**Remote-controlled tracked mower with sprayer and dozer blade**

**Who needs it**
- Contractors and orchard owners with steep, rough ground.
- The operator must stay clear of rollovers, thrown stones and spray.

**What it must do**
- Mow at least 700 mm wide. Cutting height is set from the handset, from 25 mm or lower to 130 mm or higher.
- Mow for an hour away from the mains.
- Climb 40° with the spray tank empty, and hold there if power fails.
- Travel at 2.8 km/h or more.
- Carry 60 kg of spray liquid. The spray line is rated for 8 bar, takes G3/8 nozzles and is aimed by hand.
- Clear a path as wide as the machine, with 2,300 N at the blade's edge in short pushes. The edge moves from 25 mm below ground to 130 mm above.

**Limits**
- Trailer space, in any position: 1,600 long, 1,350 wide, 1,150 mm high.
- Dry mass: 260 kg.
- Average ground pressure with a full tank: 20 kPa at most.
- 24 V electrics, to suit dealers' chargers.
- Rain, dust, spray and stones.

**Safety**
- ISO 5395: the cutter stops within 5 s.
- ANSI B71.1: tip speed no higher than 96.5 m/s.

**Business**
- 400 machines a year.
- Works cost: 3,600 dollars.
- Made by a steel fabrication shop. It buys no press dies for this product, and its large welded frames may differ in width by 3 mm.

**Design reasoning**

**What the slope and the blade ask of the tracks**

At 260 kg, a 40° slope pulls back with 1,640 N. The sprocket's pitch radius is 101 mm, so each side needs 83 N m. My mass estimate comes to about 298 kg, which makes it 95 N m. Dozing at 2,300 N takes 2,300 × 0.101 / 2 = 116 N m a side, plus rolling losses.

Each side gets a 1,000 W brushless motor on a 36:1 reducer: 3.2 × 36 × 0.95 = 109 N m rated, 185 peak. That leaves 14 N m a side for rolling on the slope. Dozing runs above the rating, so it is for short pushes only. At 83 rpm the machine does 3.2 km/h. A spring-applied brake on each motor closes when power fails.

The shaft is 25 mm thick and the sprocket's middle stands 53 mm beyond its shoulder. At peak torque the track pulls 1.83 kN, which gives about 63 MPa in bending and 60 MPa in torsion, without the track's preload and the keyway's notch. The supplier must confirm the shaft with both, and the reducer's bearings for this overhang.

**Where the energy comes from**

An hour of cutting at 6.7 kW from lead batteries would take about 170 kg of them, at 40 Wh/kg. A hydrostatic drive would need pumps, valves and servos to obey a radio. I choose a petrol engine that turns the cutter directly and a 28 V, 80 A generator by belt. Two 12 V, 20 Ah lead batteries buffer it; lithium would be lighter, but the cost aim decides for lead.

Climbing at full speed takes 298 × 9.81 × sin 40° × 0.88 = 1.65 kW at the tracks. The generator gives 2.24 kW. While it does, the cutter gets correspondingly less of the engine's 6.7 kW. Rolling and the losses in reducers, motors and drivers come on top of the 1.65 kW, so I must still work out whether a long climb drains the batteries.

**The engine rides on the deck**

With the engine fixed to the chassis, a belt would have to follow the deck through 130 mm of lift. Instead the engine stands on a pedestal on the deck, and the cutter hangs on the crankshaft's axis. The price is about 75 kg to lift. On 160 mm cranks that is at most 118 N m. Two 1,500 N actuators with a shortest arm of 82 mm give 246 N m, and their self-locking screws hold the height.

Four cranks and two tie bars keep the deck level from about 20 to 150 mm of cut. Rising from a 34 mm cut, the deck swings back by 23 mm, so the rear guard stands 31 mm behind it there.

Welded frames that differ in width would jam this linkage. The lift frame therefore floats 2 mm each way in the walls, and the deck as much on its pins.

**A cutter that can be stopped**

One rotor sweeps 800 mm. At a governed 2,300 rpm its tips run at 96.3 m/s. With the cutter bolted straight to the crankshaft, the knives would turn while the machine dozes, sprays or travels. An electromagnetic clutch releases them, and its 12 N m brake stops 0.12 kg m² in 0.12 × 241 / 12 = 2.4 s.

Two knives of 4 mm wear steel swing on bushes. They are cranked down 14 mm, so the bolt heads run above the cut. The skirt reaches 8 mm below the cutting plane at the sides and behind, but each rear corner has a discharge 300 mm wide. The front is open to admit standing grass, so chains hang across it, and a second curtain hangs behind the rear guard.

**Tracks, wheels and a frame from flat plate**

Two tracks 150 mm wide, with 820 mm between idlers, carry the full machine at about 14 kPa. The sprocket sits high, which keeps the gearmotors out of the mud and leaves the space between the tracks to the deck. Two road wheels a side rock on a bogie by 11.4° each way. Fixed wheels would need fewer parts, but a stone under one of them would lift the other.

The main frame is two 4 mm S355 walls, 872 mm apart inside, with 6 mm nose plates. A tube frame would need many fitted joints and separate brackets; here one laser cut places windows, pivots and screw holes together. Folded S235 track beams stand outside the walls on gussets and capped box tubes. The rear guard's wings run at 45° to the walls and brace the frame in plan.

The wheels are grey iron spools, sand cast and then turned. Turned from solid, an idler would start as 8.7 kg of steel. Casting asks for draft in the guide groove, and for a web thick enough to feed the rim.

**Keeping a stump from bending the machine**

The blade is 4 mm S355 with a welded wear strip. At its deepest, the edge lies 303 mm below the pivot and the actuator's arm is 149 mm. Lifting against the full push takes 2,300 × 303 / 149 = 4.7 kN, of 6 kN available.

A stump can push far harder, and the first thing to give should be cheap. The rod's pin has two 4 mm necks and shears at an estimated 8.4 kN. The actuator bears 12 kN at rest, and at 8.4 kN the cross tube behind it is at about 240 of 355 MPa. The strength of bar steel varies, so sample pins must be sheared before release. The blade drags until the pin is replaced.

At the blade's deepest the push arms dip to the track's front curve, and only 20 mm lie between wall and track, so they are 12 mm plate. Sideways they are the weak direction: I estimate yield at 2,250 N, against 1,500 N in a skid turn.

**Liquid, hoses and cables**

The spray tank lies flat over the front and measures 400 × 792 × 252 mm inside. That holds 60 litres with room for foam. It and the fuel tank are rotomoulded polyethylene; blow moulds would not pay at this volume. Slotted stops take up the tank's shrinkage. A diaphragm pump feeds a hand-aimed nozzle in a red polypropylene bell. The bell needs an injection mould, which I accept because slots, ribs and flutes come in one shot.

Cables leave the rear box through membrane grommets, and those for the front follow the walls. Those to the deck hang in slack loops. The spray hose bows sideways before the valve, so that the head can tilt.

**How the shop builds and services it**

Plate is lasered and folded, tube is sawn, and pins and bosses are turned. The control panel is turret punched, louvres included, with no die of its own. The large weldments are powder coated.

After the rear chains, wheels and gearmotors go into the coated frame, then the fuel tank and lift. The deck, with engine and cutter already on it, is hung from below with the frame on trestles. Tracks, electrics and batteries follow, then blade, sprayer and rear cover. With that cover and their clamp off, the batteries slide straight out. Two screws tension each track, and one nipple greases each bogie.

**Check against the brief**

- **Cut:** met, 800 mm wide and about 20 to 150 mm high.
- **One hour's mowing:** to be tested; the fuel tank holds about 4 litres.
- **40° slope:** met for torque on firm ground, where rolling takes less than 14 N m a side. Grip, tipping, engine lubrication and brake hold are to be tested.
- **Speed:** met, 3.2 km/h.
- **Spraying:** 60 kg, G3/8 and aiming by hand met. The line's 8 bar rating isn't shown: hose, clips and ball valve must be specified for it. The pump reaches 8 bar with the valve shut; with the 2 mm jet open, its 80 W will hold only about 5 bar.
- **Blade:** width met, at 1,250 mm. A blade that matched the tracks' 1,220 mm would miss by 19 mm, as the front axles' screw heads span 1,239. A frame may come out 3 mm wider still, which makes 1,242. Travel met, 30 below to 150 above. The push is met for torque, in short pushes only; grip is to be tested.
- **Size:** met. Length is about 1,445 mm with the blade raised, width 1,250, height 1,023 with the spray head at its tallest tilt.
- **Dry mass:** missed, at an estimated 298 kg against 260. A deck of only 2.5 mm does not make up for guard, clutch and blade mounting. Even without its 12 kg of batteries the machine would be too heavy, so I ask the buyer: may it weigh about 298 kg? Slope torque and ground pressure are already worked out at that mass, but the first machine must be weighed to confirm it.
- **Ground pressure:** met, about 14 kPa on average.
- **24 V:** met, with two 12 V batteries in series and a 24 V charging socket.
- **Weather and stones:** hooded louvres, a gasketed box and chain curtains are provided; to be tested.
- **Operator's distance:** the machine is driven by radio, with a fail-safe receiver; the range is to be tested.
- **Cutter stop:** met by calculation, 2.4 s; to be timed.
- **Tip speed:** to be tested. It is 96.3 m/s at 2,300 rpm, and 4 rpm more would pass the limit, so the governor is set with 2,300 as its ceiling.
- **Works cost:** not costed; I must add it up against the 3,600 dollars before release. Lead batteries, lasered plate, iron wheels and rotomoulded tanks serve it.
- **Shop limits:** no press dies, met. Frame width is met at the lift, which accepts 4 mm of difference, at the blade's arms, which accept 3 mm, and at the tank's cradle. The arms have 1.5 mm of play each way on their screws, as 1 mm would accept only 2 mm of difference; this leaves 3 mm to the track and has to be tried there. The cradle has 1.8 mm a side, as 0.3 mm would jam on a wide frame. Over a frame 3 mm too wide it still has 0.3 mm a side, and on the others shim rings at its screws fill the gap. Frame width is missed at the nose panel and the rear cover, which go between the walls with 0.3 and 1 mm a side: for a frame 3 mm too narrow they are 2.4 and 1 mm too wide. The panel must be 3 mm narrower, and shimmed to each frame; the cover must be 2 mm narrower.

The model that follows doesn't keep to the 260 kg, and still has the wide nose panel and rear cover. I will not release it until both are changed and the buyer has agreed to the mass.

design.py (build123d, millimetres) builds the pieces and their assembly, and ends with product, the parts list, where each made piece names the folder of its shop programs. Its other words: bodies: what moves as one, the first standing still; joins: how the copies of a body hold; joints: a tree, each at 0 in the pose drawn; stops: copies that meet at the end of a range; loops: pins that close a linkage; couples: gears, screws, belts and cables; rolls: how it runs on the floor; cables: drawn only; order: each copy with the way it comes from, and how far; show: about six seconds of the product at work; along: threaded on before the wire is fixed; carries: the load of its use; yearly: how many are made in a year; spec: the ratings, loads, sizes and flows of such a product; drives: what moves each axis; tools: tool points with their payload. Part 1 of 5:

FILE: design.py
"""Radio-controlled tracked mower with sprayer and dozer blade.

The blade end is the front (+x). The origin lies on the floor under the rear idler axle, on the centre line.
"""
import math
from contextlib import contextmanager
from functools import cache

from build123d import *


RIGHT, LEFT = -1, 1
SIDES = (RIGHT, LEFT)
UP, DOWN, AHEAD, ASTERN = (0, 0, 1), (0, 0, -1), (1, 0, 0), (-1, 0, 0)
ARC = "arc"  # marks an outline point that an arc passes through
ON_BASE = (Align.CENTER, Align.CENTER, Align.MIN)
CLEAR = {3: 3.4, 4: 4.5, 6: 6.6, 8: 9, 10: 11, 12: 13}  # clearance holes
WASHER = {6: (6.4, 12, 1.6), 8: (8.4, 16, 1.6), 10: (10.5, 20, 2), 12: (13, 24, 2.5)}  # ISO 7089: bore, outside, thickness
NUT = {4: (7, 3.2, 5), 6: (10, 5.2, 7), 8: (13, 6.8, 9.2), 10: (16, 8.4, 11.4), 12: (18, 10.8, 14.4)}  # flats, height, height with nylon ring
CLINCH = {4: (5.4, 7.9, 2), 6: (8.7, 11, 4)}  # shank, body, height
LEAD_IN = 0.5
FIT_PLAY = 0.3  # a side, before the coats, where a panel goes between or over the walls, which the sawn cross tubes space; its thin flanges spring by that much
PAD, PAD_GAP = (80, 20, 4), 3  # foam pads, squeezed by a quarter
HOSE_TAIL_D, FUEL_TAIL_D, CLIP_L = 11, 7, 10  # for 10 mm spray hose and 6 mm fuel hose
VENT_HOLE_D = 6  # lets the air out of a tube that is welded shut


def polar(r, degrees, about=(0, 0)):
    return about[0] + r * math.cos(math.radians(degrees)), about[1] + r * math.sin(math.radians(degrees))


def xyz(point, y=0):
    return [point[0], y, point[1]]


def bearing_of(a, b):
    return math.degrees(math.atan2(b[1] - a[1], b[0] - a[0]))


def swing(pivot, pin, base, length):
    """The turn of a lever from its drawn place, outward from the base, when the actuator between base and pin has that length."""
    arm, span = math.dist(pivot, pin), math.dist(pivot, base)
    new, drawn = (math.degrees(math.acos((arm ** 2 + span ** 2 - side ** 2) / (2 * arm * span))) for side in (length, math.dist(base, pin)))
    return math.trunc(10 * (new - drawn)) / 10


# ---- Tracks: 150 x 53 x 44 links
TRACK_Y, TRACK_W, TRACK_LINKS = 535, 150, 44
TRACK_T, TRACK_CORD, LUG_H, GUIDE_H = 12, 11, 12, 22
GUIDE_GAP, GUIDE_W, DRIVE_WINDOW = 16, 12, (27, 14)
GROUND_RUN = LUG_H + TRACK_T
IDLER_D, ROAD_WHEEL_D = 140, 126
WHEELBASE = 820
AXLE_Z = GROUND_RUN + IDLER_D / 2
REAR_IDLER, FRONT_IDLER = (0, AXLE_Z), (WHEELBASE, AXLE_Z)
SPROCKET = (172, 336)
SPROCKET_T, SPROCKET_TEETH, SPROCKET_ROOT_R, SPROCKET_TIP_R, SPROCKET_PHASE = 10, 12, 90, 104, -3
TOOTH_FOOT, TOOTH_NECK, TOOTH_TIP, TOOTH_NECK_R = 24, 13, 16, 97
SPROCKET_SLOT_R, SPROCKET_SLOT_W, SPROCKET_SLOT_ARC, SPROCKET_SLOT_AT = 46, 26, 54, 50
TOOTH_BEVEL, SPROCKET_HOLE, SPROCKET_HOLE_D = (9, 2), polar(81, 247), 5  # the bevels lead the teeth into the track
HUB_SCREW_R, HUB_SCREW_AT = 33, SPROCKET_SLOT_AT + 60
TRACK_WHEELS = [(REAR_IDLER, IDLER_D / 2), (SPROCKET, SPROCKET_ROOT_R), (FRONT_IDLER, IDLER_D / 2)]

# ---- Wheels, on sealed 6204 bearings and DIN 472 circlips
BEARING_BORE, BEARING_D, BEARING_W = 20, 47, 14
BEARING_SEAT_D = BEARING_D - 0.02  # N7, as the outer ring turns under the load
CIRCLIP_GROOVE_D, CIRCLIP_GROOVE_W, CIRCLIP_T, CIRCLIP_LAND = 49.5, 1.85, 1.75, 3.15
WHEEL_HUB_D, WHEEL_HUB_L, WHEEL_GROOVE_W, WHEEL_RIM_T, WHEEL_DISH, WHEEL_DRAFT, WHEEL_FILLET = 62, 72, 46, 6, 5, 8, 4  # the web behind the dish feeds the rim as it freezes
BEARING_SPAN = WHEEL_HUB_L - 2 * (CIRCLIP_LAND + CIRCLIP_GROOVE_W)
WHEEL_SHOULDER_D = 40  # both outer rings are pressed home against it
AXLE_D, AXLE_SCREW, AXLE_THREAD_L = 19.98, 12, 26
SPACER_D, SPACER_BORE = 28, 21  # a 6204 asks for an abutment of 25.6 or more
FORK_PLAY = 0.4  # lets an idler enter the beam; its axle screws draw the cheeks home

# ---- Track beams, bogies and tensioners
BEAM_W, BEAM_T, BEAM_TOP, BEAM_LOBE_R, BEAM_TOP_X = 90, 5, 184, 34, (14, 754)
BEAM_BOTTOM = AXLE_Z - BEAM_LOBE_R
BEAM_ARCH_X, BEAM_ARCH_Z = (203, 619), 126
BEAM_NOSE_X = 830
BEAM_OUTLINE = [(BEAM_TOP_X[0], BEAM_TOP), (BEAM_TOP_X[0], AXLE_Z + BEAM_LOBE_R, 5), (0, AXLE_Z + BEAM_LOBE_R), (-BEAM_LOBE_R, AXLE_Z, ARC), (0, BEAM_BOTTOM),
                (BEAM_ARCH_X[0], BEAM_BOTTOM, 14), (BEAM_ARCH_X[0], BEAM_ARCH_Z, 14), (BEAM_ARCH_X[1], BEAM_ARCH_Z, 14), (BEAM_ARCH_X[1], BEAM_BOTTOM, 20),
                (BEAM_NOSE_X, BEAM_BOTTOM), (BEAM_NOSE_X + BEAM_LOBE_R, AXLE_Z, ARC), (BEAM_NOSE_X, AXLE_Z + BEAM_LOBE_R), (821, AXLE_Z + BEAM_LOBE_R, 4),
                (801, 160, 22), (BEAM_TOP_X[1], 160, 5), (BEAM_TOP_X[1], BEAM_TOP)]
BEAM_NOTCH_X, BEAM_NOTCH_W = 696, 46  # lets the guide teeth pass
BEAM_INSIDE = BEAM_W - 2 * BEAM_T
BEAM_DRAIN, BEAM_DRAIN_D = (812, 68), 5
TENSION_TRAVEL, M12_PITCH = (-35, 5), 1.75
TENSION_LUG_X, TENSION_LUG = 714, (30, 40, 5)
TENSION_BLOCK, TENSION_BOLT_L = (38, 40, 25), 130
TENSION_BOLT_OUT = 16  # from the cheek: a ring spanner turns the nuts clear of it and of the lug's weld
BOGIE = (WHEELBASE / 2, 149)
BOGIE_REACH, BOGIE_DROP = 120, BOGIE[1] - GROUND_RUN - ROAD_WHEEL_D / 2
ROCKER_T, ROCKER_W, ROCKER_GAP = 6, 36, 3
BOGIE_INSIDE = BEAM_W + 2 * ROCKER_GAP
BOGIE_TUBE_D, BOGIE_BUSH_D, BOGIE_BUSH_L = 35, 25, 20
BOGIE_SWING = math.degrees(math.atan2(BOGIE_DROP, BOGIE_REACH) - math.asin((BOGIE[1] - BEAM_ARCH_Z + SPACER_D / 2) / math.hypot(BOGIE_REACH, BOGIE_DROP)))
GUSSET_T, GUSSET_REACH, LOW_GUSSET_X, LOW_GUSSET_H, TALL_GUSSET_X, TALL_GUSSET_H = 6, 128, (90, 231), 44, 370, 150
# Capped tubes between wall and beam carry the track's roll moment to the nose, and by a knee to the bulkhead
BEAM_SPACER_X, BEAM_SPACER_L, BEAM_SPACER_H, SPACER_CAP_T = (216, 604), 260, 30, 6
BEAM_SPACER_Z = BEAM_TOP - BEAM_SPACER_H / 2
KNEE_T, KNEE_FOOT, KNEE_HEEL, KNEE_TOP = 4, 56, 215, 300

# ---- Chassis
WALL_Y, WALL_T, NOSE_PLATE_T = 440, 4, 6  # the walls' outer faces
INSIDE_Y = WALL_Y - WALL_T
BODY_TOP, BODY_BOTTOM, BODY_REAR, BODY_FRONT, SILL_Z, SEAM_X = 572, 149, -88, 916, 310, 666
REAR_TOP_CORNER, REAR_SHOULDER, REAR_HIP, REAR_FLOOR_CORNER = (-22, BODY_TOP), (BODY_REAR, 477), (BODY_REAR, 332), (-20, 261)
SIDE_OUTLINE = [(*REAR_TOP_CORNER, 3), (600, BODY_TOP), (766, 546, ARC), (BODY_FRONT, 470, 5), (BODY_FRONT, SILL_Z), (856, SILL_Z), (862, 341, 18), (890, 344, 6),
                (890, 431, 12), (785, 482, ARC), (672, 507, 10), (664, 480, 14), (640, 462, 8), (624, 460, 8), (624, SILL_Z, 8), (SEAM_X, SILL_Z), (SEAM_X, BODY_BOTTOM),
                (BOGIE[0] + 30, BODY_BOTTOM, 5), (BOGIE[0] + 20, 176, 10), (BOGIE[0] - 20, 176, 10), (BOGIE[0] - 30, BODY_BOTTOM, 5),
                (50, BODY_BOTTOM, 8), (30, 185, 8), (REAR_FLOOR_CORNER[0], 185, 10), (*REAR_FLOOR_CORNER, 3), (*REAR_HIP, 5), (*REAR_SHOULDER, 5)]
SIDE_WINDOWS = [[(188, 524, 7), (333, 524, 10), (333, 457, 14), (246, 477, ARC)], [(369, 524, 10), (514, 524, 7), (456, 477, ARC), (369, 457, 14)]]
SIDE_FLANGE_X, SIDE_FLANGE_W, RELIEF_W = (45, 416), 32, 4
VENT, VENT_RAYS, VENT_R, VENT_RAY_W, VENT_EYE_D = (-15, 459), 16, (15, 38), (3, 5), 4
FAN_SIZE, FAN_T, FAN_HOLES, FAN_HOLE_D = 80, 25, 71.5, 4.3  # 80 mm axial fan
SIGHT_HOLE, SIGHT_HOLE_D = (163, 457), 26
TIE_SLOT, TIE_SLOT_SIZE = (530, 398), (8, 18)
JIG_HOLES, JIG_HOLE_D = [(236, 206), (410, 260), (582, 360), (596, 297), (656, 284)], 5
NOSE_OUTLINE = [(SEAM_X, SILL_Z), (BODY_FRONT, SILL_Z), (BODY_FRONT, 272, 16), (866, 268, 20), (838, 251, 20), (809, 230, 30), (750, BODY_BOTTOM, 10), (SEAM_X, BODY_BOTTOM)]
NOSE_SLOT = (20, 5)  # vents the nose tube
CHEEK_SCREWS = [(594, 559), (704, 549), (810, 515)]
NOSE_SCREWS = [(901, 455), (901, 345)]
NOSE_TUBE, NOSE_TUBE_SIZE, TUBE_WALL = (891, 291), 25, 2
CROSS_TUBE, CROSS_TUBE_SIZE, CROSS_TUBE_WALL, CROSS_TUBE_DIP, LUG_RING = (753, 521), (80, 40), 3, 18, 8  # it lies along the arch of the walls
ROUND_TUBE_D, PLUG_COLLAR, PLUG_SPIGOT = 25, 6, 18
ARM_BOSS_NOSE_D, ARM_BOSS_COLLAR, ARM_BOSS_SEAT = 18, 16, (12.05, 23)  # the seat takes the arm screw's shoulder
PANEL_T = 2
NOSE_PANEL_Z, NOSE_FLANGE_W = (SILL_Z + 2, 470), 28
ACTUATOR_NOTCH_W, NOSE_NOTCH_Z, CRADLE_NOTCH_Z = 124, 414, 574
LAMP_Y, LAMP_Z, LAMP_SIZE, LAMP_STUDS = 260, 379, (120, 55, 22), 80

# ---- Rear box
BULKHEAD_X, BULKHEAD_TOP, REAR_TOP_T = 80, BODY_TOP - WALL_T, 3
BULKHEAD_IN = BULKHEAD_X - PANEL_T
BOX_FLOOR = REAR_FLOOR_CORNER[1] + PANEL_T
SLANT = bearing_of(REAR_SHOULDER, REAR_TOP_CORNER)
SLANT_OUT = (-math.sin(math.radians(SLANT)), 0, math.cos(math.radians(SLANT)))
COVER_SCREW_Y, COVER_SCREW_DOWN, COVER_Y = (-390, -130, 130, 390), 24, INSIDE_Y - 1
FLOOR_EDGE_X, FLOOR_SCREW_X, FLOOR_SCREW_Y, COVER_FLANGE_X = -14, -2, (-400, -240, 240, 400), 10
LOUVRE_Y, LOUVRE_Z, LOUVRE_SIZE, LOUVRE_COUNT, LOUVRE_PITCH = (150, 290), 405, (100, 12, 7), 7, 16
PANEL_HOLE_D = 22.5  # IEC 60947-5-1 control units
CONTROLS = {"Stop button": (-60, 439), "Key switch": (-140, 439), "Voltmeter": (-220, 439), "Start button": (-60, 389), "Lamp button": (-140, 389), "Charge socket": (-220, 389)}
BATTERY, BATTERY_X = (77, 181, 167), 32  # 12 V 20 Ah block
BATTERY_PAD, BATTERY_PAD_Z = (80, 30, 8), (40, 125)  # solid rubber: the batteries' front stops
GASKET_DOWN, GASKET_T, GASKET_GAP = (5, 38), 2, 1.6
DRAINS, DRAIN_D = [(50, side * 400) for side in SIDES], 8
STRAP_FOOT, BATTERY_CLAMP_W, BATTERY_CLAMP_Z, BATTERY_CLAW_L = 28, 30, BOX_FLOOR + BATTERY_PAD_Z[1], 40
BATTERY_SCREWS = [(side * (BATTERY[1] + PAD_GAP + PANEL_T + STRAP_FOOT / 2 + 2), BATTERY_CLAMP_Z) for side in SIDES]
DRIVER_AT, DRIVER, DRIVER_HOLES = (300, 454), (95, 150, 40), 138
CONTACTOR_AT, FUSE_AT, RECEIVER_AT, SMALL_HOLES = (-195, 490), (150, 490), (205, 490), 64
BOARD_AT, BOARD_SIZE, BOARD_T, BOARD_STANDOFF = (0, 490), (220, 96), 1.6, 8
BOARD_HOLES = [(u, v) for u in (-105, 0, 105) for v in (-43, 43)]
POWER_PLUGS = {"supply": -86, "clutch": -65, "engine": -46, "left lift": -28, "right lift": -14, "blade": 43, "lamps": 74, "pump": 92}
SIGNAL_PLUGS = {"left fan": -94, "left driver": -77, "receiver": -58, "start": -30, "stop": -16, "lamp button": 14, "voltmeter": 28, "contactor": 52, "right driver": 75, "right fan": 94}
PLUGS = {name: (u, -38) for name, u in POWER_PLUGS.items()} | {name: (u, 38) for name, u in SIGNAL_PLUGS.items()}
LOOM_GROMMET, MOTOR_GROMMET, ENGINE_GROMMET, GROMMET_HOLE_D = (395, 518), (DRIVER_AT[0], 335), (236, 335), 40
GROMMET_AT = [(side * y, z) for y, z in (LOOM_GROMMET, MOTOR_GROMMET, ENGINE_GROMMET) for side in SIDES]
ANTENNA_AT = (30, 350)
LOOM_Z, LOOM_BRACKET_X, LOOM_LANE = 540, 351, 8
WINDOW_Z, CABLE_TIE_X = 438, 753  # the loom where it passes the front window

# ---- Track drives: parallel-shaft gearmotors, 25 mm shaft with a DIN 6885 key 8 x 7
MOTOR_OFFSET, MOTOR_LEAN, MOTOR_D, MOTOR_L = 130, 78, 124, 145
REDUCER_R, REDUCER_L, REDUCER_PILOT_D, REDUCER_SCREW_R = (62, 66), 70, 70, 49
REDUCER_SCREWS = [polar(REDUCER_SCREW_R, MOTOR_LEAN + 45 + 90 * k, SPROCKET) for k in range(4)]
DRIVE_SHAFT_D, DRIVE_KEY, DRIVE_KEY_SUNK, DRIVE_KEYWAY = 25, (8, 7, 40), 4, 15.8
HUB_L, HUB_D, HUB_FLANGE_D, HUB_FLANGE_T = 48, 45, 84, 12
HUB_Y = TRACK_Y - SPROCKET_T / 2 - HUB_L

# ---- Deck lift, on ISO 7379 shoulder screws
FRONT_PIVOT, REAR_PIVOT = (806, 283), (410, 283)
LEVER_LEAN = 108
LEVER_TOP, ROD_PIN, TIE_PIN = polar(125, LEVER_LEAN), polar(97, LEVER_LEAN), polar(67, LEVER_LEAN + 23)
CRANK_TIP = polar(160, LEVER_LEAN + 103)
LEVER_T, CRANK_T, LINK_T, EYE_R = 5, 8, 6, 16
LEVER_Y, LEVER_SPACER_L, LEVER_SPACER_D, LEVER_SPACER_BORE = 444, 25, 22, 10.5  # the lever's inner face
CRANK_OUT = LEVER_Y - LEVER_SPACER_L
CRANK_IN = CRANK_OUT - CRANK_T
PIN_D, PIN_BORE, BUSH_D, BUSH_FLANGE, END_PLAY = 12, 12.1, 16, (20, 2), 0.5
# The lift frame floats in the walls, and the deck on its pins, by this much each way: so the three weldments may differ in width by 4.
FLOAT = 2
LINK_Y, TIE_Y = (CRANK_IN - play - BUSH_FLANGE[1] - LINK_T / 2 for play in (FLOAT, FLOAT / 2))  # middle of hangers and of tie bars
BUSH_PRESS = {16: 0.05, 25: 0.06}  # by the seat's diameter; the bore closes by as much
BOSS_D = 25
BOSS_L, REAR_BOSS_L = (LEVER_SPACER_L - BUSH_FLANGE[1] - 2 * play for play in (FLOAT, END_PLAY))  # each rear crank is located by its own wall
BOSSES = {"Pivot boss": (FRONT_PIVOT, CRANK_OUT + FLOAT, BOSS_L), "Rear pivot boss": (REAR_PIVOT, CRANK_OUT + END_PLAY, REAR_BOSS_L)}  # axis, inner end, length
TIE_BAR_W = 28
DECK_ACTUATOR_PIN, ACTUATOR_EYE_W, ACTUATOR_PIN_D = (552, 402), 19, 10
POST_FLANGE = (35, 4)  # spreads the actuator's moment over the wall
ACTUATOR_Y = CRANK_IN - 10
ACTUATOR_TUBE_D, ACTUATOR_MOTOR_D, ACTUATOR_OFFSET, ACTUATOR_HEAD_L = 34, 46, 42, 88
DECK_TRAVEL, BLADE_TRAVEL = (217, 80, 28), (237, 130, 18)  # closed length between the pins, stroke, and from tube to pin when closed
# The actuators' own limit switches end the lift, at cutting heights of 20 and 150.
LIFT_RANGE = [swing((0, 0), ROD_PIN, [a - b for a, b in zip(DECK_ACTUATOR_PIN, FRONT_PIVOT)], DECK_TRAVEL[0] + out) for out in (0, DECK_TRAVEL[1])]

# ---- Deck, engine and cutter
CUT_HEIGHT, CUT_WIDTH = 34, 800
DECK_X, DECK_TOP, DECK_T = 455, CUT_HEIGHT + 70, 2.5
DECK_HALF_L, DECK_HALF_W, DECK_CORNER, DECK_HOLE_D = 440, 420, 250, 136
DECK_SKIRT = DECK_TOP - CUT_HEIGHT + 8  # at both sides and behind; ISO 5395 asks for 3 or more under the knives
DISCHARGE = (300, 60)  # in each rear corner; the front is open over its whole width, so that the grass enters upright
HANGER_FOOT, HANGER_WEB = 180, 28
DECK_RIB, DECK_RIB_X, DECK_RIB_ROOM = (40, 15), (-154, 154), 3  # the rear one passes through the pedestal, under the belt
# A curtain of chains hangs across the intake, too short to reach the knives, and another across the rear guard.
CHAIN_X, CHAIN_COUNT, CHAIN_PITCH, CHAIN_SLOT, CHAIN_ROD_Z = DECK_HALF_L + 38, 27, 30, (20, 6), 12  # the slot limits the top link's swing
CHAIN_WIRE, CHAIN_LINK, CHAIN_LINKS = 4, (32, 8), 3  # DIN 763
CHAIN_RAIL_X, CHAIN_RAIL_Y, CHAIN_RAIL_H, CHAIN_EAR_END = (-48, 19), 414, 22, 12  # about the rod
PEDESTAL_X, PEDESTAL_W, PEDESTAL_H, PEDESTAL_FLANGE, PEDESTAL_T = (-340, 130), 240, 55, 36, 3
PEDESTAL_BOLTS = [(x, side * (PEDESTAL_W / 2 + 21)) for x in (-310, -105, 100) for side in SIDES]
ENGINE_Z = DECK_TOP + PEDESTAL_H
ENGINE_BOLTS = [polar(254 / 2, 45 + 90 * k) for k in range(4)]
CRANK_D, CRANK_KEY, CRANK_KEYWAY, CRANK_SHOULDER, CRANK_L, CRANK_BOLT_D = 25.4, (6.35, 6.35, 62), 15.9, 12, 85, 11.11  # SAE J609 1 inch shaft, 7/16-20 end
GENERATOR_X, GENERATOR_EAR_Y, GENERATOR_ADJUST = -265, 80, 16
ENGINE_RPM = 2300  # governed: the knives' tips run at 96 m/s, the most that ANSI B71.1 allows
ENGINE_PULLEY_D, GENERATOR_PULLEY_D, PULLEY_L, BELT = 150, 56, 28, (18, 4.5)
BELT_DROP = CRANK_SHOULDER + PULLEY_L / 2
# The exhaust ends at the silencer, in a diffuser between the walls and high over the steel deck, where no grass stands.
SILENCER_X, SILENCER_AT, SILENCER_SIZE, SHIELD_GAP = (70, 240), (-146, 106), (84, 110), 7
TAIL_D, TAIL_WALL, TAIL_STUB_L = 28, 1.5, 22
KNIFE_T, KNIFE_W, KNIFE_PIVOT_R, KNIFE_BEVEL, KNIFE_EDGE_L, KNIFE_BUSH_D, KNIFE_PLAY = 4, 56, 240, 25, 80, 20, 0.4
KNIFE_L = CUT_WIDTH / 2 - 1 - KNIFE_PIVOT_R
KNIFE_DROP, KNIFE_BENDS = 14, (30, 62)  # cranked down, so that every bolt head runs over the cutting plane
KNIFE_BEND_R = 4 * KNIFE_T  # inside; hardened wear plate bears it both along and across its rolling direction
WING_X, WING_L, WING_RISE = (88, 154), 24, 25  # turned up behind the edge: it lifts the stems, and throws the clippings out
BAR_T, BAR_W, BAR_SCREW_R = 8, 64, 36
BAR_Z = CUT_HEIGHT + KNIFE_DROP + KNIFE_T + KNIFE_PLAY
CLUTCH_D, CLUTCH_HUB_D, CLUTCH_PILOT, CLUTCH_THREAD_L = 130, 98, (38, 6), 18
CLUTCH_STOP, CLUTCH_LEAD, LEAD_HOLE_D = (90, 0), (-30, 22), 14  # the screw that keeps its field from turning, and its lead through the pedestal
CRANK_WASHER, CRANK_BOLT_L = (30, 11.5, 5), 44.45
FUEL_TANK, FUEL_TANK_X, FUEL_WALL, FUEL_NECK, FUEL_NECK_AT = (143, 275, 127), 160, 4, (40, 8), (-22, 60)
FUEL_FLOOR = BODY_TOP - FUEL_TANK[2] - PAD_GAP
FILLER_H, FILLER_SPIGOT = 18, 4
FUEL_TRAY_Y, FUEL_FLANGE_W, FUEL_STOP = FUEL_TANK[1] / 2 + PAD_GAP, 30, (150, 44)
FUEL_LID_X = (45, 185)
FUEL_LID_SCREWS = [(58, side * 100) for side in SIDES] + [(160, side * (FUEL_TRAY_Y + 19)) for side in SIDES]
FUEL_TRAY_SCREWS = [(side * 125, FUEL_FLOOR - 22) for side in SIDES]
FUEL_OUTLET, OUTLET_D, TANK_BUSH_FLANGE = (100, 92), 25, (32, 2)  # high in the wall; a weighted pick-up follows the fuel on any slope
FUEL_PICK_UP, FUEL_PICK_UP_AT = (14, 26, FUEL_TAIL_D), (-31, -60)
SPILL_CUP, SPILL_WALL, SPILL_BORE = (76, 12), 2, 39  # stretched over the tank's collar

# ---- Rear guard: it follows the deck's outline, clear of its swing, and its wings brace the chassis in plan
GUARD_ROOM, GUARD_BOTTOM, GUARD_WING_Z, GUARD_STEP = 31, BEAM_BOTTOM, 100, 40  # no lower than the track beams, and the wings leave the discharge free
GUARD_X, GUARD_Y = DECK_X - DECK_HALF_L - GUARD_ROOM, DECK_HALF_W - DECK_CORNER + 8
GUARD_END_X, KNEE_REACH = GUARD_X + INSIDE_Y - GUARD_Y, INSIDE_Y - GUARD_Y - (BULKHEAD_X + KNEE_T - GUARD_X) - PANEL_T * math.sqrt(2)
REAR_RAIL_Z, GUARD_ARM_T, GUARD_ARM_LAP, GUARD_ARM_H = 92, 4, 28, 60
SPILL_DRAIN, SPILL_DRAIN_D = (100, 355), 16

# ---- Dozer blade
BLADE_PIVOT = (842, 273)
BLADE_W, BLADE_T, BLADE_BACK, BLADE_CORNER_R = 1250, 4, 1062, 8
BLADE_LINE = [(1094, 248), (1090, 226), (BLADE_BACK, 178), (BLADE_BACK, 16)]
ARM_T, ARM_EYE_R, ARM_END_Z = 12, 15, (140, 172)
ARM_STAND = ARM_T + 5  # of the arm screw's shoulder, outside the nose plate; each arm floats 1.5 each way, so frame and blade may differ in width by 3
ARM_Y = WALL_Y + (ARM_STAND + BUSH_FLANGE[1]) / 2
ARM_VENT = (1048, 161)
ARM_OUTLINE = [polar(ARM_EYE_R, 20, BLADE_PIVOT), (*polar(ARM_EYE_R, 110, BLADE_PIVOT), ARC), polar(ARM_EYE_R, 200, BLADE_PIVOT), (918, 174, ARC), (BLADE_BACK, ARM_END_Z[0]),
               (BLADE_BACK, ARM_END_Z[1]), (934, 198, ARC)]
SHELF_W, SHELF_H, SHELF_TOP = 60, 30, 171
BLADE_RIB_W, BLADE_RIB_T = (12, 44), 6  # at the edge and at the arm
WEAR_STRIP, WEAR_LAND, WEAR_BEVEL = (50, 6), 2, 30
BLADE_ROD_PIN, BLADE_ACTUATOR_PIN, LUG_T = (1056, 238), (895, 524), 5
CLEVIS_GAP, BLADE_MOTOR_L, BLADE_MOTOR_AT = ACTUATOR_EYE_W + 1, 124, 58
# The rod's pin shears in its two necks at about 8.4 kN: over the actuator's push of 6 kN, under its static 12 kN and under the cross tube's yield
SHEAR_PIN_D, SHEAR_PIN_HEAD, SHEAR_NECK, SHEAR_PIN_END = ACTUATOR_PIN_D - 0.05, (14, 4), (4, 1.5), 7
E_CLIP, E_CLIP_GROOVE_W = (16, 8, 1), 1.1  # DIN 6799
# The actuator's own limit switches end the travel, with the edge 30 under and 150 over the ground.
BLADE_RANGE = [-swing(BLADE_PIVOT, BLADE_ROD_PIN, BLADE_ACTUATOR_PIN, BLADE_TRAVEL[0] + out) for out in (BLADE_TRAVEL[1], 0)]

# ---- Sprayer
CRADLE_X, CRADLE_TOP, CRADLE_FLOOR, CRADLE_SKIRT_Z, CHEEK_T = (424, 920), 612, 594, 440, 3
CRADLE_SHIM = (16, 8.4, 1.5)  # outside, bore, thickness: between wall and cheek at each screw, thicker or thinner to suit the frame
CRADLE_Y = WALL_Y + CRADLE_SHIM[2] + FIT_PLAY
CHEEK_OUTLINE = [(CRADLE_X[0], CRADLE_TOP, 4), (CRADLE_X[1], CRADLE_TOP, 4), (CRADLE_X[1], CRADLE_SKIRT_Z, 3), (897, CRADLE_SKIRT_Z, 10), (766, 518, ARC), (620, 544), (CRADLE_X[0], 544, 8)]
RIB_X, RIB = (530, 720), (40, 20)
TANK_X, TANK_W, TANK_H, TANK_WALL, TANK_EDGE_R = (512, CRADLE_X[1]), 800, 260, 4, 14
TANK_DIP_X, TANK_DIP, TANK_DIP_RAMP = (636, 768), 14, 18
TANK_NECK, TANK_NECK_X, TANK_OUTLET = (90, 8), 842, (150, 33)
TANK_SEAM_X, TANK_SEAM, TANK_SEAM_FOOT = 742, (6, 0.6), CRADLE_TOP - CRADLE_FLOOR + 1
TANK_RIB_X, TANK_RIB_Y, TANK_RIB_R, TANK_RIB_H = (640, 790), 80, 40, 5  # in the floor; they leave its middle open, so that all of it drains
TANK_DRAIN, TANK_DRAIN_D, TRAY_DRAIN_D = (866, 340), 32, 52  # in the floor, and reached through the left front window
TANK_PICK_UP, TANK_PICK_UP_AT = (17, 60, HOSE_TAIL_D), (700, 20)
TANK_STOP, TANK_STOP_SCREW, TANK_ADJUST, REAR_STOP_Y = (120, 34, CRADLE_TOP - CRADLE_FLOOR), (40, 21), 8, 330
FRONT_STOP, FRONT_STOP_TOP = (180, 54, 3), 620
STRAP_Y, STRAP_W, STRAP_T, STRAP_SCREW_Z = 240, 25, 1.5, 564
STRAP_SCREW_X = TANK_X[0] - 17
PUMP_AT, PUMP_FEET = (470, -200), [(u, v) for u in (-33, 33) for v in (20, 94)]
PUMP_SHELF_X, PUMP_SHELF_Y, PUMP_SHELF_W, PUMP_SHELF_TOP = 326, -190, 90, 628
SHELF_SCREW_Y, SHELF_SCREW_Z = 26, 604
DOME_X, DOME_D, DOME_PORT, DOME_STUD_L = 398, 62, (44, 10), 19
HEAD_AT, HEAD_RISE, AIM_RANGE = (-127, 854), 30, (-25, 20)  # the middle of the bell's back
BELL_WALL, BELL_BACK_D, BELL_WAIST, BELL_MOUTH, BELL_RIM, BELL_SECTORS = 2.5, 210, (220, 47), (270, 100), 6, 12
BELL_SLOT_R, BELL_RIB_T, BELL_BEAD = (40, 92), 1.5, 0.6
NOZZLE_THREAD_D, NOZZLE_HOLE_D = 16.66, 17.5  # G3/8
HOLDER_T, HOLDER_R, AIM_PIVOT_DOWN, AIM_PIVOT_BACK, AIM_STOP_R, AIM_STOP_AT, AIM_PIN_D = 5, 25, 42, 25, 16, -80, 6
AIM_PIN_HOLE_D, AIM_SCREW_D, AIM_PIVOT_HOLE_D = AIM_PIN_D - 0.03, 6, 6.2  # for an m6 dowel; the screw is locked in the holder and turns in the stay
AIM_KNOB = (32, 20)  # on the far side
THICK_BEND = 1.5  # inside radius over thickness, in S355 from 5 mm
AIM_PIVOT = polar(AIM_PIVOT_BACK, -HEAD_RISE, polar(AIM_PIVOT_DOWN, -90 - HEAD_RISE, HEAD_AT))
POST_X, POST_TOP, POST_W, POST_T, POST_FOOT_X, POST_SCREW_X = -144, 783, 40, 8, 40, (-2, 28)
POST_PAD_X, POST_PAD_W, POST_PAD_T = (-12, 40), 90, 10
STAY_T = 5
VALVE_STEM_Z = -43
HOSE_D, SADDLE_X, SADDLE_REACH, SADDLE_H, SADDLE_FOOT_T = 14, (-20, 14), 17, 24, 2  # the saddle, about the fuel lid's front right screw
HOSE_BOW = (48, -180, 682)  # between saddle and valve the hose bows sideways, as slack for the head's whole range


# ======== Sketch helpers
def contour(points, plane=Plane.XY):
    """A face through corners (u, v), rounded corners (u, v, radius) and points on arcs (u, v, ARC)."""
    with BuildSketch() as sketch:
        with BuildLine():
            for k, here in enumerate(points):
                after, beyond = points[(k + 1) % len(points)], points[(k + 2) % len(points)]
                if after[-1] == ARC:
                    ThreePointArc(here[:2], after[:2], beyond[:2])
                elif here[-1] != ARC:
                    Line(here[:2], after[:2])
        make_face()
        for radius in sorted({p[2] for p in points if len(p) == 3} - {ARC}):
            corners = [p[:2] for p in points if p[2:] == (radius,)]
            fillet([v for v in sketch.vertices() if any(math.dist(c, (v.X, v.Y)) < 1e-4 for c in corners)], radius)
    return plane * sketch.sketch


def bent(line, t, plane=Plane.XY, radius=None):
    """The section of a bent sheet. The line follows one face, with the metal on its left."""
    radius = radius or t
    ways = [(Vector(b[:2]) - Vector(a[:2])).normalized() for a, b in zip(line, line[1:])]
    near, far = [], []
    for point, before, after in zip(line, [ways[0], *ways], [*ways, ways[-1]]):
        left = Vector(-before.Y - after.Y, before.X + after.X) / (1 + before.dot(after))
        turn = before.cross(after).Z
        inner = point[2] if len(point) == 3 else radius
        radii = [(), ()] if abs(turn) < 1e-9 else [(inner + t,), (inner,)] if turn > 0 else [(inner,), (inner + t,)]
        near.append((*point[:2], *radii[0]))
        far.append((point[0] + t * left.X, point[1] + t * left.Y, *radii[1]))
    return contour(near + far[::-1], plane)


def wrap_angles(wheels):
    """For a band that runs clockwise round (centre, radius) wheels: the outward direction of each straight run."""
    return [bearing_of(a, b) + math.degrees(math.acos((ra - rb) / math.dist(a, b))) for (a, ra), (b, rb) in zip(wheels, wheels[1:] + wheels[:1])]


def wrapped(wheels, grow=0, plane=Plane.XY):
    """The face inside such a band."""
    runs, points = wrap_angles(wheels), []
    for (centre, r), come, go in zip(wheels, runs[-1:] + runs, runs):
        points += [polar(r + grow, come, centre), (*polar(r + grow, come - (come - go) % 360 / 2, centre), ARC), polar(r + grow, go, centre)]
    return contour(points, plane)


def facing(point, way, x=None):
    """A place whose z axis points that way."""
    return Plane(origin=point, z_dir=way, x_dir=x or ((0, 1, 0) if abs(way[0]) > 0.5 else (1, 0, 0))).location


def across(point, y, side, turn=0):
    """A place at (x, z), y from the centre line, that looks outward on that side."""
    return facing((point[0], side * y, point[1]), (0, side, 0), (math.cos(math.radians(turn)), 0, math.sin(math.radians(turn))))


def holes(d, depth, places):
    with Locations(*places):
        Hole(d / 2, depth)


def circles(d, points):
    with Locations(*points):
        Circle(d / 2, mode=Mode.SUBTRACT)


def block(x, y, z, mode=Mode.ADD):
    with Locations((min(x), min(y), min(z))):
        Box(abs(x[1] - x[0]), abs(y[1] - y[0]), abs(z[1] - z[0]), align=Align.MIN, mode=mode)


def post(d, z0, z1, at=(0, 0), mode=Mode.ADD):
    with Locations((*at, min(z0, z1))):
        Cylinder(d / 2, abs(z1 - z0), align=ON_BASE, mode=mode)


def rod(d, start, end, mode=Mode.ADD):
    way = Vector(end) - Vector(start)
    with Locations(Plane(origin=start, z_dir=way).location):
        Cylinder(d / 2, way.length, align=ON_BASE, mode=mode)


def turned(profile):
    """A (radius, z) profile, turned about z."""
    with BuildPart() as part:
        revolve(contour(profile, Plane.XZ), Axis.Z)
    return part.part


def sleeve(outside, bore, length, flange=None):
    """A sleeve on z = 0 with lead-ins; a flange (diameter, thickness) lies under z = 0."""
    r, hole, c = outside / 2, bore / 2, LEAD_IN
    foot = [(hole + c, -flange[1]), (flange[0] / 2, -flange[1]), (flange[0] / 2, 0), (r, 0)] if flange else [(hole + c, 0), (r - c, 0), (r, c)]
    return turned([*foot, (r, length - c), (r - c, length), (hole + c, length), (hole, length - c), (hole, foot[0][1] + c)])


def box_tube(w, h, length, wall=TUBE_WALL):
    """Welded box tube along y, w wide in x."""
    with BuildPart() as part:
        with BuildSketch(Plane.XZ):
            RectangleRounded(w, h, 2 * wall)
            RectangleRounded(w - 2 * wall, h - 2 * wall, wall, mode=Mode.SUBTRACT)
        extrude(amount=length / 2, both=True)
    return part.part


def round_tube(length):
    with BuildPart() as part:
        with BuildSketch(Plane.XZ):
            Circle(ROUND_TUBE_D / 2)
            Circle(ROUND_TUBE_D / 2 - TUBE_WALL, mode=Mode.SUBTRACT)
        extrude(amount=length / 2, both=True)
    return part.part


def flat(outline, t, bores=(), plane=Plane.XZ):
    """A plate about its middle plane, with (diameter, points) bores."""
    with BuildPart() as part:
        with BuildSketch(plane):
            add(contour(outline) if isinstance(outline, list) else outline)
            for d, points in bores:
                circles(d, points)
        extrude(amount=t / 2, both=True)
    return part.part


def on_slant(down, y, depth=0):
    """A place on the rear slope, measured down from the top corner and in from the outside."""
    x, z = polar(depth, SLANT - 90, polar(-down, SLANT, REAR_TOP_CORNER))
    return facing((x, y, z), SLANT_OUT)


def on_bulkhead(y, z, x=BULKHEAD_IN):
    return facing((x, y, z), (-1, 0, 0), (0, -1, 0))


# ======== Chassis
def side_plate(side):
    """The wall lies between y = 0 and WALL_T inboard; its top edge is folded inward along the engine bay."""
    ray = wrapped([((r, 0), w / 2) for r, w in zip(VENT_R, VENT_RAY_W)])
    with BuildPart() as part:
        with BuildSketch(Plane.XZ):
            add(contour(SIDE_OUTLINE))
            for window in SIDE_WINDOWS:
                add(contour(window), mode=Mode.SUBTRACT)
            with Locations(VENT):
                Circle(VENT_EYE_D / 2, mode=Mode.SUBTRACT)
                with PolarLocations(0, VENT_RAYS):
                    add(ray, mode=Mode.SUBTRACT)
                with GridLocations(FAN_HOLES, FAN_HOLES, 2, 2):
                    Circle(CLEAR[4] / 2, mode=Mode.SUBTRACT)
            with Locations(TIE_SLOT):
                RectangleRounded(*TIE_SLOT_SIZE, 2, mode=Mode.SUBTRACT)
            with Locations((sum(SIDE_FLANGE_X) / 2, BODY_TOP)):
                Rectangle(SIDE_FLANGE_X[1] - SIDE_FLANGE_X[0], 4 * WALL_T, mode=Mode.SUBTRACT)
            with Locations((SIDE_FLANGE_X[0] - RELIEF_W / 2, BODY_TOP), (SIDE_FLANGE_X[1] + RELIEF_W / 2, BODY_TOP)):
                SlotCenterToCenter(5 * WALL_T, RELIEF_W, rotation=90, mode=Mode.SUBTRACT)
            circles(SIGHT_HOLE_D, [SIGHT_HOLE])
            circles(REDUCER_PILOT_D + 0.5, [SPROCKET])
            circles(CLEAR[10], REDUCER_SCREWS)
            circles(BOSS_D + 0.3, [REAR_PIVOT])
            circles(ACTUATOR_PIN_D + 0.3, [DECK_ACTUATOR_PIN])
            circles(CLEAR[8], [*NOSE_SCREWS, *CHEEK_SCREWS])
            circles(JIG_HOLE_D, JIG_HOLES)
        extrude(amount=-WALL_T)
        fold = bent([(SIDE_FLANGE_W, BODY_TOP), (0, BODY_TOP), (0, BODY_TOP - 3 * WALL_T)], WALL_T, Plane.YZ.offset(SIDE_FLANGE_X[0]))
        extrude(fold, SIDE_FLANGE_X[1] - SIDE_FLANGE_X[0], dir=(1, 0, 0))
        if side == LEFT:
            mirror(about=Plane.XZ, mode=Mode.REPLACE)
    return part.part


def make_right_side_plate():
    return side_plate(RIGHT)


def make_left_side_plate():
    return side_plate(LEFT)


def make_nose_plate():
    with BuildSketch() as sketch:
        add(contour(NOSE_OUTLINE))
        with Locations(NOSE_TUBE):
            SlotOverall(*NOSE_SLOT, mode=Mode.SUBTRACT)
    return flat(sketch.sketch, NOSE_PLATE_T, [(BOSS_D + 0.3, [FRONT_PIVOT]), (ARM_BOSS_NOSE_D + 0.3, [BLADE_PIVOT])])


def make_cross_tube():
    return box_tube(*CROSS_TUBE_SIZE, 2 * INSIDE_Y, CROSS_TUBE_WALL)


def make_nose_tube():
    return box_tube(NOSE_TUBE_SIZE, NOSE_TUBE_SIZE, 2 * (WALL_Y - NOSE_PLATE_T))


PIVOT_TUBE_L, LIFT_TUBE_L = 2 * (WALL_Y - NOSE_PLATE_T - ARM_BOSS_COLLAR), 2 * (CRANK_IN - PLUG_COLLAR)
PLUG_D = ROUND_TUBE_D - 2 * TUBE_WALL - 0.3


def make_pivot_tube():
    return round_tube(PIVOT_TUBE_L)


def make_tube_plug():
    """Welded into a tube's end; tapped M10 right through."""
    return sleeve(PLUG_D, 10, PLUG_SPIGOT, (ROUND_TUBE_D, PLUG_COLLAR))


def make_arm_boss():
    """Welded into the pivot tube's end, with its nose through the nose plate. The arm screw's shoulder bears in the seat, and its M10 thread only holds it in."""
    spigot, collar, nose, seat, tap, c = PLUG_D / 2, ROUND_TUBE_D / 2, ARM_BOSS_NOSE_D / 2, ARM_BOSS_SEAT[0] / 2, 10 / 2, LEAD_IN
    top = -ARM_BOSS_COLLAR - NOSE_PLATE_T
    floor = top + ARM_BOSS_SEAT[1]
    return turned([(tap + c, PLUG_SPIGOT), (spigot - c, PLUG_SPIGOT), (spigot, PLUG_SPIGOT - c), (spigot, 0), (collar, 0), (collar, -ARM_BOSS_COLLAR), (nose, -ARM_BOSS_COLLAR),
                   (nose, top + c), (nose - c, top), (seat + c, top), (seat, top + c), (seat, floor), (tap, floor), (tap, PLUG_SPIGOT - c)])


def make_actuator_lug():
    """Slid over the cross tube and welded all round, so that it twists the tube as a whole. Built about the tube's axis."""
    (w, h), pin = CROSS_TUBE_SIZE, polar(math.dist(CROSS_TUBE, BLADE_ACTUATOR_PIN), bearing_of(CROSS_TUBE, BLADE_ACTUATOR_PIN) + CROSS_TUBE_DIP)
    corners = [((u * (w / 2 - LUG_RING / 2), v * (h / 2 - LUG_RING / 2)), 1.5 * LUG_RING) for u, v in ((1, -1), (-1, -1), (-1, 1))]
    with BuildSketch() as sketch:
        add(wrapped([*corners, (pin, 13)]))
        RectangleRounded(w + FIT_PLAY, h + FIT_PLAY, 1.5 * CROSS_TUBE_WALL, mode=Mode.SUBTRACT)
    return flat(sketch.sketch, LUG_T, [(ACTUATOR_PIN_D + 0.3, [pin])])


def make_pivot_boss():
    return sleeve(BOSS_D, BUSH_D, BOSS_L)


def make_rear_pivot_boss():
    return sleeve(BOSS_D, BUSH_D, REAR_BOSS_L)


def make_knee():
    """Welded to the wall, across the bulkhead's foot and to the guard's wing, so that the bulkhead ties the two track beams together."""
    return flat([(0, BODY_BOTTOM), (KNEE_FOOT, BODY_BOTTOM, 10), (KNEE_REACH, KNEE_HEEL), (KNEE_REACH, KNEE_TOP, 10), (0, KNEE_TOP)], KNEE_T)


def make_rear_guard():
    """Closes the chassis behind the knives from wall to wall. Its wings are welded to the box's floor, the knees and the walls, and are the diagonals that keep the chassis square."""
    top, end = REAR_FLOOR_CORNER[1], INSIDE_Y - PANEL_T / math.sqrt(2)
    line = [(GUARD_X + end - GUARD_Y, -end), (GUARD_X, -GUARD_Y), (GUARD_X, GUARD_Y), (GUARD_X + end - GUARD_Y, end)]
    wing = math.dist(*line[:2])
    edge = [(GUARD_STEP, GUARD_BOTTOM), (2 * GUARD_STEP, GUARD_WING_Z, 20), (wing, GUARD_WING_Z), (wing, GUARD_BOTTOM)]
    with BuildPart() as part:
        extrude(bent(line, PANEL_T, Plane.XY.offset(GUARD_BOTTOM)), top - GUARD_BOTTOM, dir=UP)
        for side in SIDES:
            face = Plane(origin=(GUARD_X, side * GUARD_Y, 0), x_dir=(1, side, 0), z_dir=(side, -1, 0))
            extrude(contour(edge, face), 2 * PANEL_T, both=True, mode=Mode.SUBTRACT)
            extrude(contour([(0, top), (0, top - 2 * PANEL_T), (GUARD_STEP, top - 2 * PANEL_T), (GUARD_STEP, top)], face), 2 * PANEL_T, both=True, mode=Mode.SUBTRACT)
        block((GUARD_X - PANEL_T, GUARD_X + PANEL_T), (-GUARD_Y - PANEL_T, GUARD_Y + PANEL_T), (top - 2 * PANEL_T, top), Mode.SUBTRACT)  # the rear cover's flange slides in here
    return part.part


def make_corner_gusset():
    """Lies on the guard's wing, and closes its corner with wall and knee. The spill cup's hose passes a grommet in the left one."""
    leg = GUARD_END_X - BULKHEAD_X - KNEE_T
    outline = [(4, 0), (leg, 0), (0, leg), (0, 4)]
    return flat(outline, PANEL_T, [(SPILL_DRAIN_D, [(SPILL_DRAIN[0] - BULKHEAD_X - KNEE_T, INSIDE_Y - SPILL_DRAIN[1])])], Plane.XY)


def make_guard_arm():
    """Carries an end of the rear chain rail from the knee."""
    front = GUARD_X - PANEL_T
    rear, top = front - GUARD_ARM_LAP, REAR_RAIL_Z + CHAIN_RAIL_H
    return flat([(rear, REAR_RAIL_Z, 4), (front, REAR_RAIL_Z, 20), (BULKHEAD_X, BODY_BOTTOM), (BULKHEAD_X, BODY_BOTTOM + GUARD_ARM_H), (front, top + 8, 40), (rear, top, 4)], GUARD_ARM_T)


def make_rear_top():
    lip_end = polar(PANEL_T + GASKET_GAP, SLANT - 90, polar(-GASKET_DOWN[1], SLANT, REAR_TOP_CORNER))
    corner = (REAR_TOP_CORNER[0] + (PANEL_T + GASKET_GAP) / math.sin(math.radians(SLANT)), BODY_TOP)
    with BuildPart() as part:
        extrude(bent([(BULKHEAD_IN, BODY_TOP - 24), (BULKHEAD_IN, BODY_TOP), corner, lip_end], REAR_TOP_T, Plane.XZ), INSIDE_Y, both=True)
        for side in SIDES:  # the walls' flanges are let in, and welded to it
            block((SIDE_FLANGE_X[0], BULKHEAD_X), (side * (WALL_Y - SIDE_FLANGE_W), side * WALL_Y), (BULKHEAD_TOP - 24, BODY_TOP), Mode.SUBTRACT)
        holes(CLINCH[6][0], 8, [on_slant(COVER_SCREW_DOWN, y) for y in COVER_SCREW_Y])
        holes(CLINCH[6][0], 4, [(x, y, BODY_TOP) for x, y in FUEL_LID_SCREWS[:2]])
        holes(CLEAR[8], 4, [(x, 0, BODY_TOP) for x in POST_SCREW_X])
        holes(PANEL_HOLE_D, 4, [(*ANTENNA_AT, BODY_TOP)])
    return part.part


POST_SCREWS = [(x, 0) for x in POST_SCREW_X]

def make_post_pad():
    """Backs the rear top under the head post, and is tapped M8 for it."""
    (rear, front), half = POST_PAD_X, POST_PAD_W / 2
    return flat([(rear, -half, 6), (front, -half, 6), (front, half, 6), (rear, half, 6)], POST_PAD_T, [(8, POST_SCREWS)], Plane.XY)


def make_loom_bracket():
    """Stands in the corner of the wall and its flange, and carries the loom in a grommet"""
    centre, r, top = INSIDE_Y - LOOM_GROMMET[0], GROMMET_HOLE_D / 2 + 5, BODY_TOP - WALL_T - LOOM_Z
    return flat([(0, -r), (centre + r, -r, 18), (centre + r, top, 18), (WALL_T, top), (0, top - WALL_T)], PANEL_T, [(GROMMET_HOLE_D, [(centre, 0)])])


def bulkhead_screws():
    """The M4 screws of the drivers, the contactor and the fuse holder, as (y, z)."""
    drivers = [(side * DRIVER_AT[0], DRIVER_AT[1] + end * DRIVER_HOLES / 2) for side in SIDES for end in (-1, 1)]
    return drivers + [(y, z + end * SMALL_HOLES / 2) for y, z in (CONTACTOR_AT, FUSE_AT) for end in (-1, 1)]


FLOOR_SCREWS = [facing((FLOOR_SCREW_X, y, REAR_FLOOR_CORNER[1]), DOWN) for y in FLOOR_SCREW_Y]
LOUVRES = [(y, LOUVRE_Z + (k - (LOUVRE_COUNT - 1) / 2) * LOUVRE_PITCH) for y in LOUVRE_Y for k in range(LOUVRE_COUNT)]


def make_rear_box():
    """Bulkhead and floor. The floor has no lip, so that the batteries slide straight in."""
    line = [(FLOOR_EDGE_X, REAR_FLOOR_CORNER[1]), (BULKHEAD_X, REAR_FLOOR_CORNER[1]), (BULKHEAD_X, BULKHEAD_TOP)]
    with BuildPart() as part:
        extrude(bent(line, PANEL_T, Plane.XZ), INSIDE_Y, both=True)
        fillet(part.edges().filter_by(Axis.X).group_by(Axis.Z)[-1], WALL_T)
        holes(CLINCH[6][0], 3, FLOOR_SCREWS + [on_bulkhead(*p) for p in BATTERY_SCREWS])
        holes(CLEAR[6], 3, [on_bulkhead(*p) for p in FUEL_TRAY_SCREWS])
        holes(CLINCH[4][0], 3, [on_bulkhead(*p) for p in bulkhead_screws()])
        holes(4.2, 3, [on_bulkhead(BOARD_AT[0] + u, BOARD_AT[1] + v) for u, v in BOARD_HOLES])
        holes(GROMMET_HOLE_D, 3, [on_bulkhead(*p) for p in GROMMET_AT])
        holes(DRAIN_D, 3, [(*p, BOX_FLOOR) for p in DRAINS])
    return part.part


def plain_cover():
    """Both slopes, the upright with the controls, and a flange under the box's floor."""
    under = REAR_FLOOR_CORNER[1] - PANEL_T
    line = [polar(-5, SLANT, REAR_TOP_CORNER), REAR_SHOULDER, REAR_HIP, (REAR_FLOOR_CORNER[0] + PANEL_T, under), (COVER_FLANGE_X, under)]
    with BuildPart() as part:
        extrude(bent(line, PANEL_T, Plane.XZ), COVER_Y, both=True)
        holes(CLEAR[6] + 0.4, 3, [on_slant(COVER_SCREW_DOWN, y) for y in COVER_SCREW_Y] + FLOOR_SCREWS)
        holes(PANEL_HOLE_D, 3, [on_bulkhead(*p, BODY_REAR) for p in CONTROLS.values()])
    return part.part


def make_rear_cover():
    """Its louvres' hoods open downward, and shed rain and spray."""
    length, w, h = LOUVRE_SIZE
    with BuildPart() as hood:
        extrude(contour([(-w / 2, 0), (w / 2, 0), (-w / 2, h)], Plane.YZ), length / 2, both=True)
        extrude(contour([(-length / 2, 0), (length / 2, 0), (length / 2 - h, h), (h - length / 2, h)], Plane.XZ), w, both=True, mode=Mode.INTERSECT)
    with BuildPart() as part:
        add(plain_cover())
        for x, mode in ((BODY_REAR, Mode.ADD), (BODY_REAR + PANEL_T, Mode.SUBTRACT)):
            with Locations(*[on_bulkhead(*p, x) for p in LOUVRES]):
                add(hood.part, mode=mode)
    return part.part


def make_nose_panel():
    x, y, (low, high) = BODY_FRONT, INSIDE_Y - FIT_PLAY, NOSE_PANEL_Z
    with BuildPart() as part:
        extrude(bent([(x - NOSE_FLANGE_W, -y), (x, -y), (x, y), (x - NOSE_FLANGE_W, y)], PANEL_T, Plane.XY.offset(low)), high - low, dir=(0, 0, 1))
        holes(CLEAR[8], 3, [across(p, y, side) for p in NOSE_SCREWS for side in SIDES])
        with BuildSketch(Plane.YZ.offset(x)):
            with Locations((0, high)):
                RectangleRounded(ACTUATOR_NOTCH_W, 2 * (high - NOSE_NOTCH_Z), 10)
            with Locations(*[(side * LAMP_Y, LAMP_Z) for side in SIDES]):
                Circle(7)
                with GridLocations(LAMP_STUDS, 0, 2, 1):
                    Circle(CLEAR[6] / 2)
        extrude(amount=-PANEL_T, mode=Mode.SUBTRACT)
    return part.part


# ======== Undercarriage
def beam_cheek(bogie_hole):
    with BuildSketch(Plane.XZ) as sketch:
        add(contour(BEAM_OUTLINE))
        circles(CLEAR[AXLE_SCREW], [REAR_IDLER])
        circles(bogie_hole, [BOGIE])
        circles(BEAM_DRAIN_D, [BEAM_DRAIN])
        with Locations((WHEELBASE + sum(TENSION_TRAVEL) / 2, AXLE_Z)):
            SlotCenterToCenter(TENSION_TRAVEL[1] - TENSION_TRAVEL[0] + AXLE_SCREW - CLEAR[AXLE_SCREW], CLEAR[AXLE_SCREW], mode=Mode.SUBTRACT)
    return sketch.sketch


def track_beam(side):
    """Outer cheek and back in one angle; the inner cheek is welded under the back."""
    half = BEAM_W / 2
    with BuildPart() as part:
        extrude(bent([(half, BEAM_TOP), (-half, BEAM_TOP), (-half, 0)], BEAM_T, Plane.YZ), 2 * WHEELBASE, both=True)
        extrude(beam_cheek(BOGIE_TUBE_D), BEAM_W, both=True, mode=Mode.INTERSECT)
        with BuildSketch(Plane.XY.offset(BEAM_TOP)), Locations((BEAM_TOP_X[1], 0)):
            RectangleRounded(2 * (BEAM_TOP_X[1] - BEAM_NOTCH_X), BEAM_NOTCH_W, 15)
        extrude(amount=-BEAM_T, mode=Mode.SUBTRACT)
        if side == LEFT:
            mirror(about=Plane.XZ, mode=Mode.REPLACE)
    return part.part


def make_right_track_beam():
    return track_beam(RIGHT)


def make_left_track_beam():
    return track_beam(LEFT)


def make_inner_cheek():
    with BuildPart() as part:
        extrude(beam_cheek(BOGIE_TUBE_D + 0.3), BEAM_T / 2, both=True)
        split(bisect_by=Plane.XY.offset(BEAM_TOP - BEAM_T), keep=Keep.BOTTOM)
    return part.part


BEAM_SPACER_W = TRACK_Y - BEAM_W / 2 - WALL_Y


def make_beam_spacer():
    return box_tube(BEAM_SPACER_W, BEAM_SPACER_H, BEAM_SPACER_L)


def make_spacer_cap():
    with BuildSketch() as sketch:
        RectangleRounded(BEAM_SPACER_W, BEAM_SPACER_H, 2)
    return flat(sketch.sketch, SPACER_CAP_T, [(VENT_HOLE_D, [(0, 0)])])


def make_low_gusset():
    return flat([(0, 0), (GUSSET_REACH, 0), (GUSSET_REACH, LOW_GUSSET_H, 30), (0, LOW_GUSSET_H)], GUSSET_T)


def make_tall_gusset():
    return flat([(0, 0), (GUSSET_REACH, 0), (GUSSET_REACH, 72, 20), (50, 100, 40), (12, TALL_GUSSET_H, 6), (0, TALL_GUSSET_H)], GUSSET_T)


def make_tension_lug():
    reach, high, t = TENSION_LUG
    return flat([(0, -high / 2), (reach, -high / 2, 10), (reach, high / 2, 10), (0, high / 2)], t, [(CLEAR[12], [(TENSION_BOLT_OUT, 0)])])


def make_tension_block():
    """Sawn from flat bar: the axle screw passes through it, and the tension bolt's head is welded to its end."""
    with BuildPart() as part:
        Box(*TENSION_BLOCK, align=ON_BASE)
        Hole(CLEAR[AXLE_SCREW] / 2)
    return part.part


NIPPLE_SEAT = facing((BOGIE_TUBE_D / 2, 0, BEAM_W / 2), AHEAD)


def make_bogie_tube():
    """Tapped M6 from below for a grease nipple, which feeds both bushes from the room between them."""
    with BuildPart() as part:
        add(sleeve(BOGIE_TUBE_D, BOGIE_BUSH_D, BEAM_W))
        holes(6, BOGIE_TUBE_D / 2, [NIPPLE_SEAT])
    return part.part


BOGIE_BUSH = (BOGIE_BUSH_D + BUSH_PRESS[BOGIE_BUSH_D], BEARING_BORE + 0.1, BOGIE_BUSH_L, (32, ROCKER_GAP - END_PLAY))


def make_bogie_bush():
    return sleeve(*BOGIE_BUSH)


def make_rocker():
    slope, r = math.degrees(math.atan2(BOGIE_DROP, BOGIE_REACH)), ROCKER_W / 2
    rise = r / math.cos(math.radians(slope))
    front, rear = (BOGIE_REACH, -BOGIE_DROP), (-BOGIE_REACH, -BOGIE_DROP)
    outline = [(0, rise, 8), polar(r, 90 - slope, front), (*polar(r, -slope, front), ARC), polar(r, -90 - slope, front),
               (0, -rise, 8), polar(r, slope - 90, rear), (*polar(r, 180 + slope, rear), ARC), polar(r, 90 + slope, rear)]
    return flat(outline, ROCKER_T, [(12.3, [(0, 0), front, rear])])


def wheel_faces(d):
    """Half of the section: the drafted groove for the guide teeth, and the dish from rim to hub."""
    r, hub, end, groove = d / 2, WHEEL_HUB_D / 2, WHEEL_HUB_L / 2, WHEEL_GROOVE_W / 2
    flank = [(hub, groove - (r - hub) * math.tan(math.radians(WHEEL_DRAFT)), WHEEL_FILLET), (r, groove)]
    dish = [(r - WHEEL_RIM_T, end), (r - WHEEL_RIM_T - 3, end - WHEEL_DISH, WHEEL_FILLET), (hub + 3, end - WHEEL_DISH, WHEEL_FILLET), (hub, end)]
    return flank, dish


def wheel(d):
    """A grey iron spool that straddles the guide teeth; treads, faces and bore are turned."""
    end, bore, groove, seat = WHEEL_HUB_L / 2, BEARING_SEAT_D / 2, CIRCLIP_GROOVE_D / 2, BEARING_SPAN / 2
    flank, dish = wheel_faces(d)
    half = [*flank, (d / 2, end - 1), (d / 2 - 1, end), *dish, (bore + LEAD_IN, end), (bore, end - LEAD_IN),
            (bore, seat + CIRCLIP_GROOVE_W), (groove, seat + CIRCLIP_GROOVE_W), (groove, seat), (bore, seat), (bore, seat - BEARING_W), (WHEEL_SHOULDER_D / 2, seat - BEARING_W)]
    return turned(half + [(p[0], -p[1], *p[2:]) for p in half[::-1]])


def make_idler():
    return wheel(IDLER_D)


def make_road_wheel():
    return wheel(ROAD_WHEEL_D)


AXLE_PLAY, AXLE_DRILL_L = 0.3, AXLE_THREAD_L + 6


def axle(length):
    """A little shorter than its spacers and bearings, so that the end screws clamp them."""
    r, end, c, tap, core = AXLE_D / 2, (length - AXLE_PLAY) / 2, 1, AXLE_SCREW / 2, 10.2 / 2
    half = [(r, end - c), (r - c, end), (tap, end), (tap, end - AXLE_THREAD_L), (core, end - AXLE_THREAD_L), (core, end - AXLE_DRILL_L), (0, end - AXLE_DRILL_L)]
    return turned(half + [(u, -z) for u, z in half[::-1]])


IDLER_STACK = BEAM_INSIDE - FORK_PLAY


def make_idler_axle():
    return axle(IDLER_STACK)


def make_bogie_axle():
    return axle(BOGIE_INSIDE)
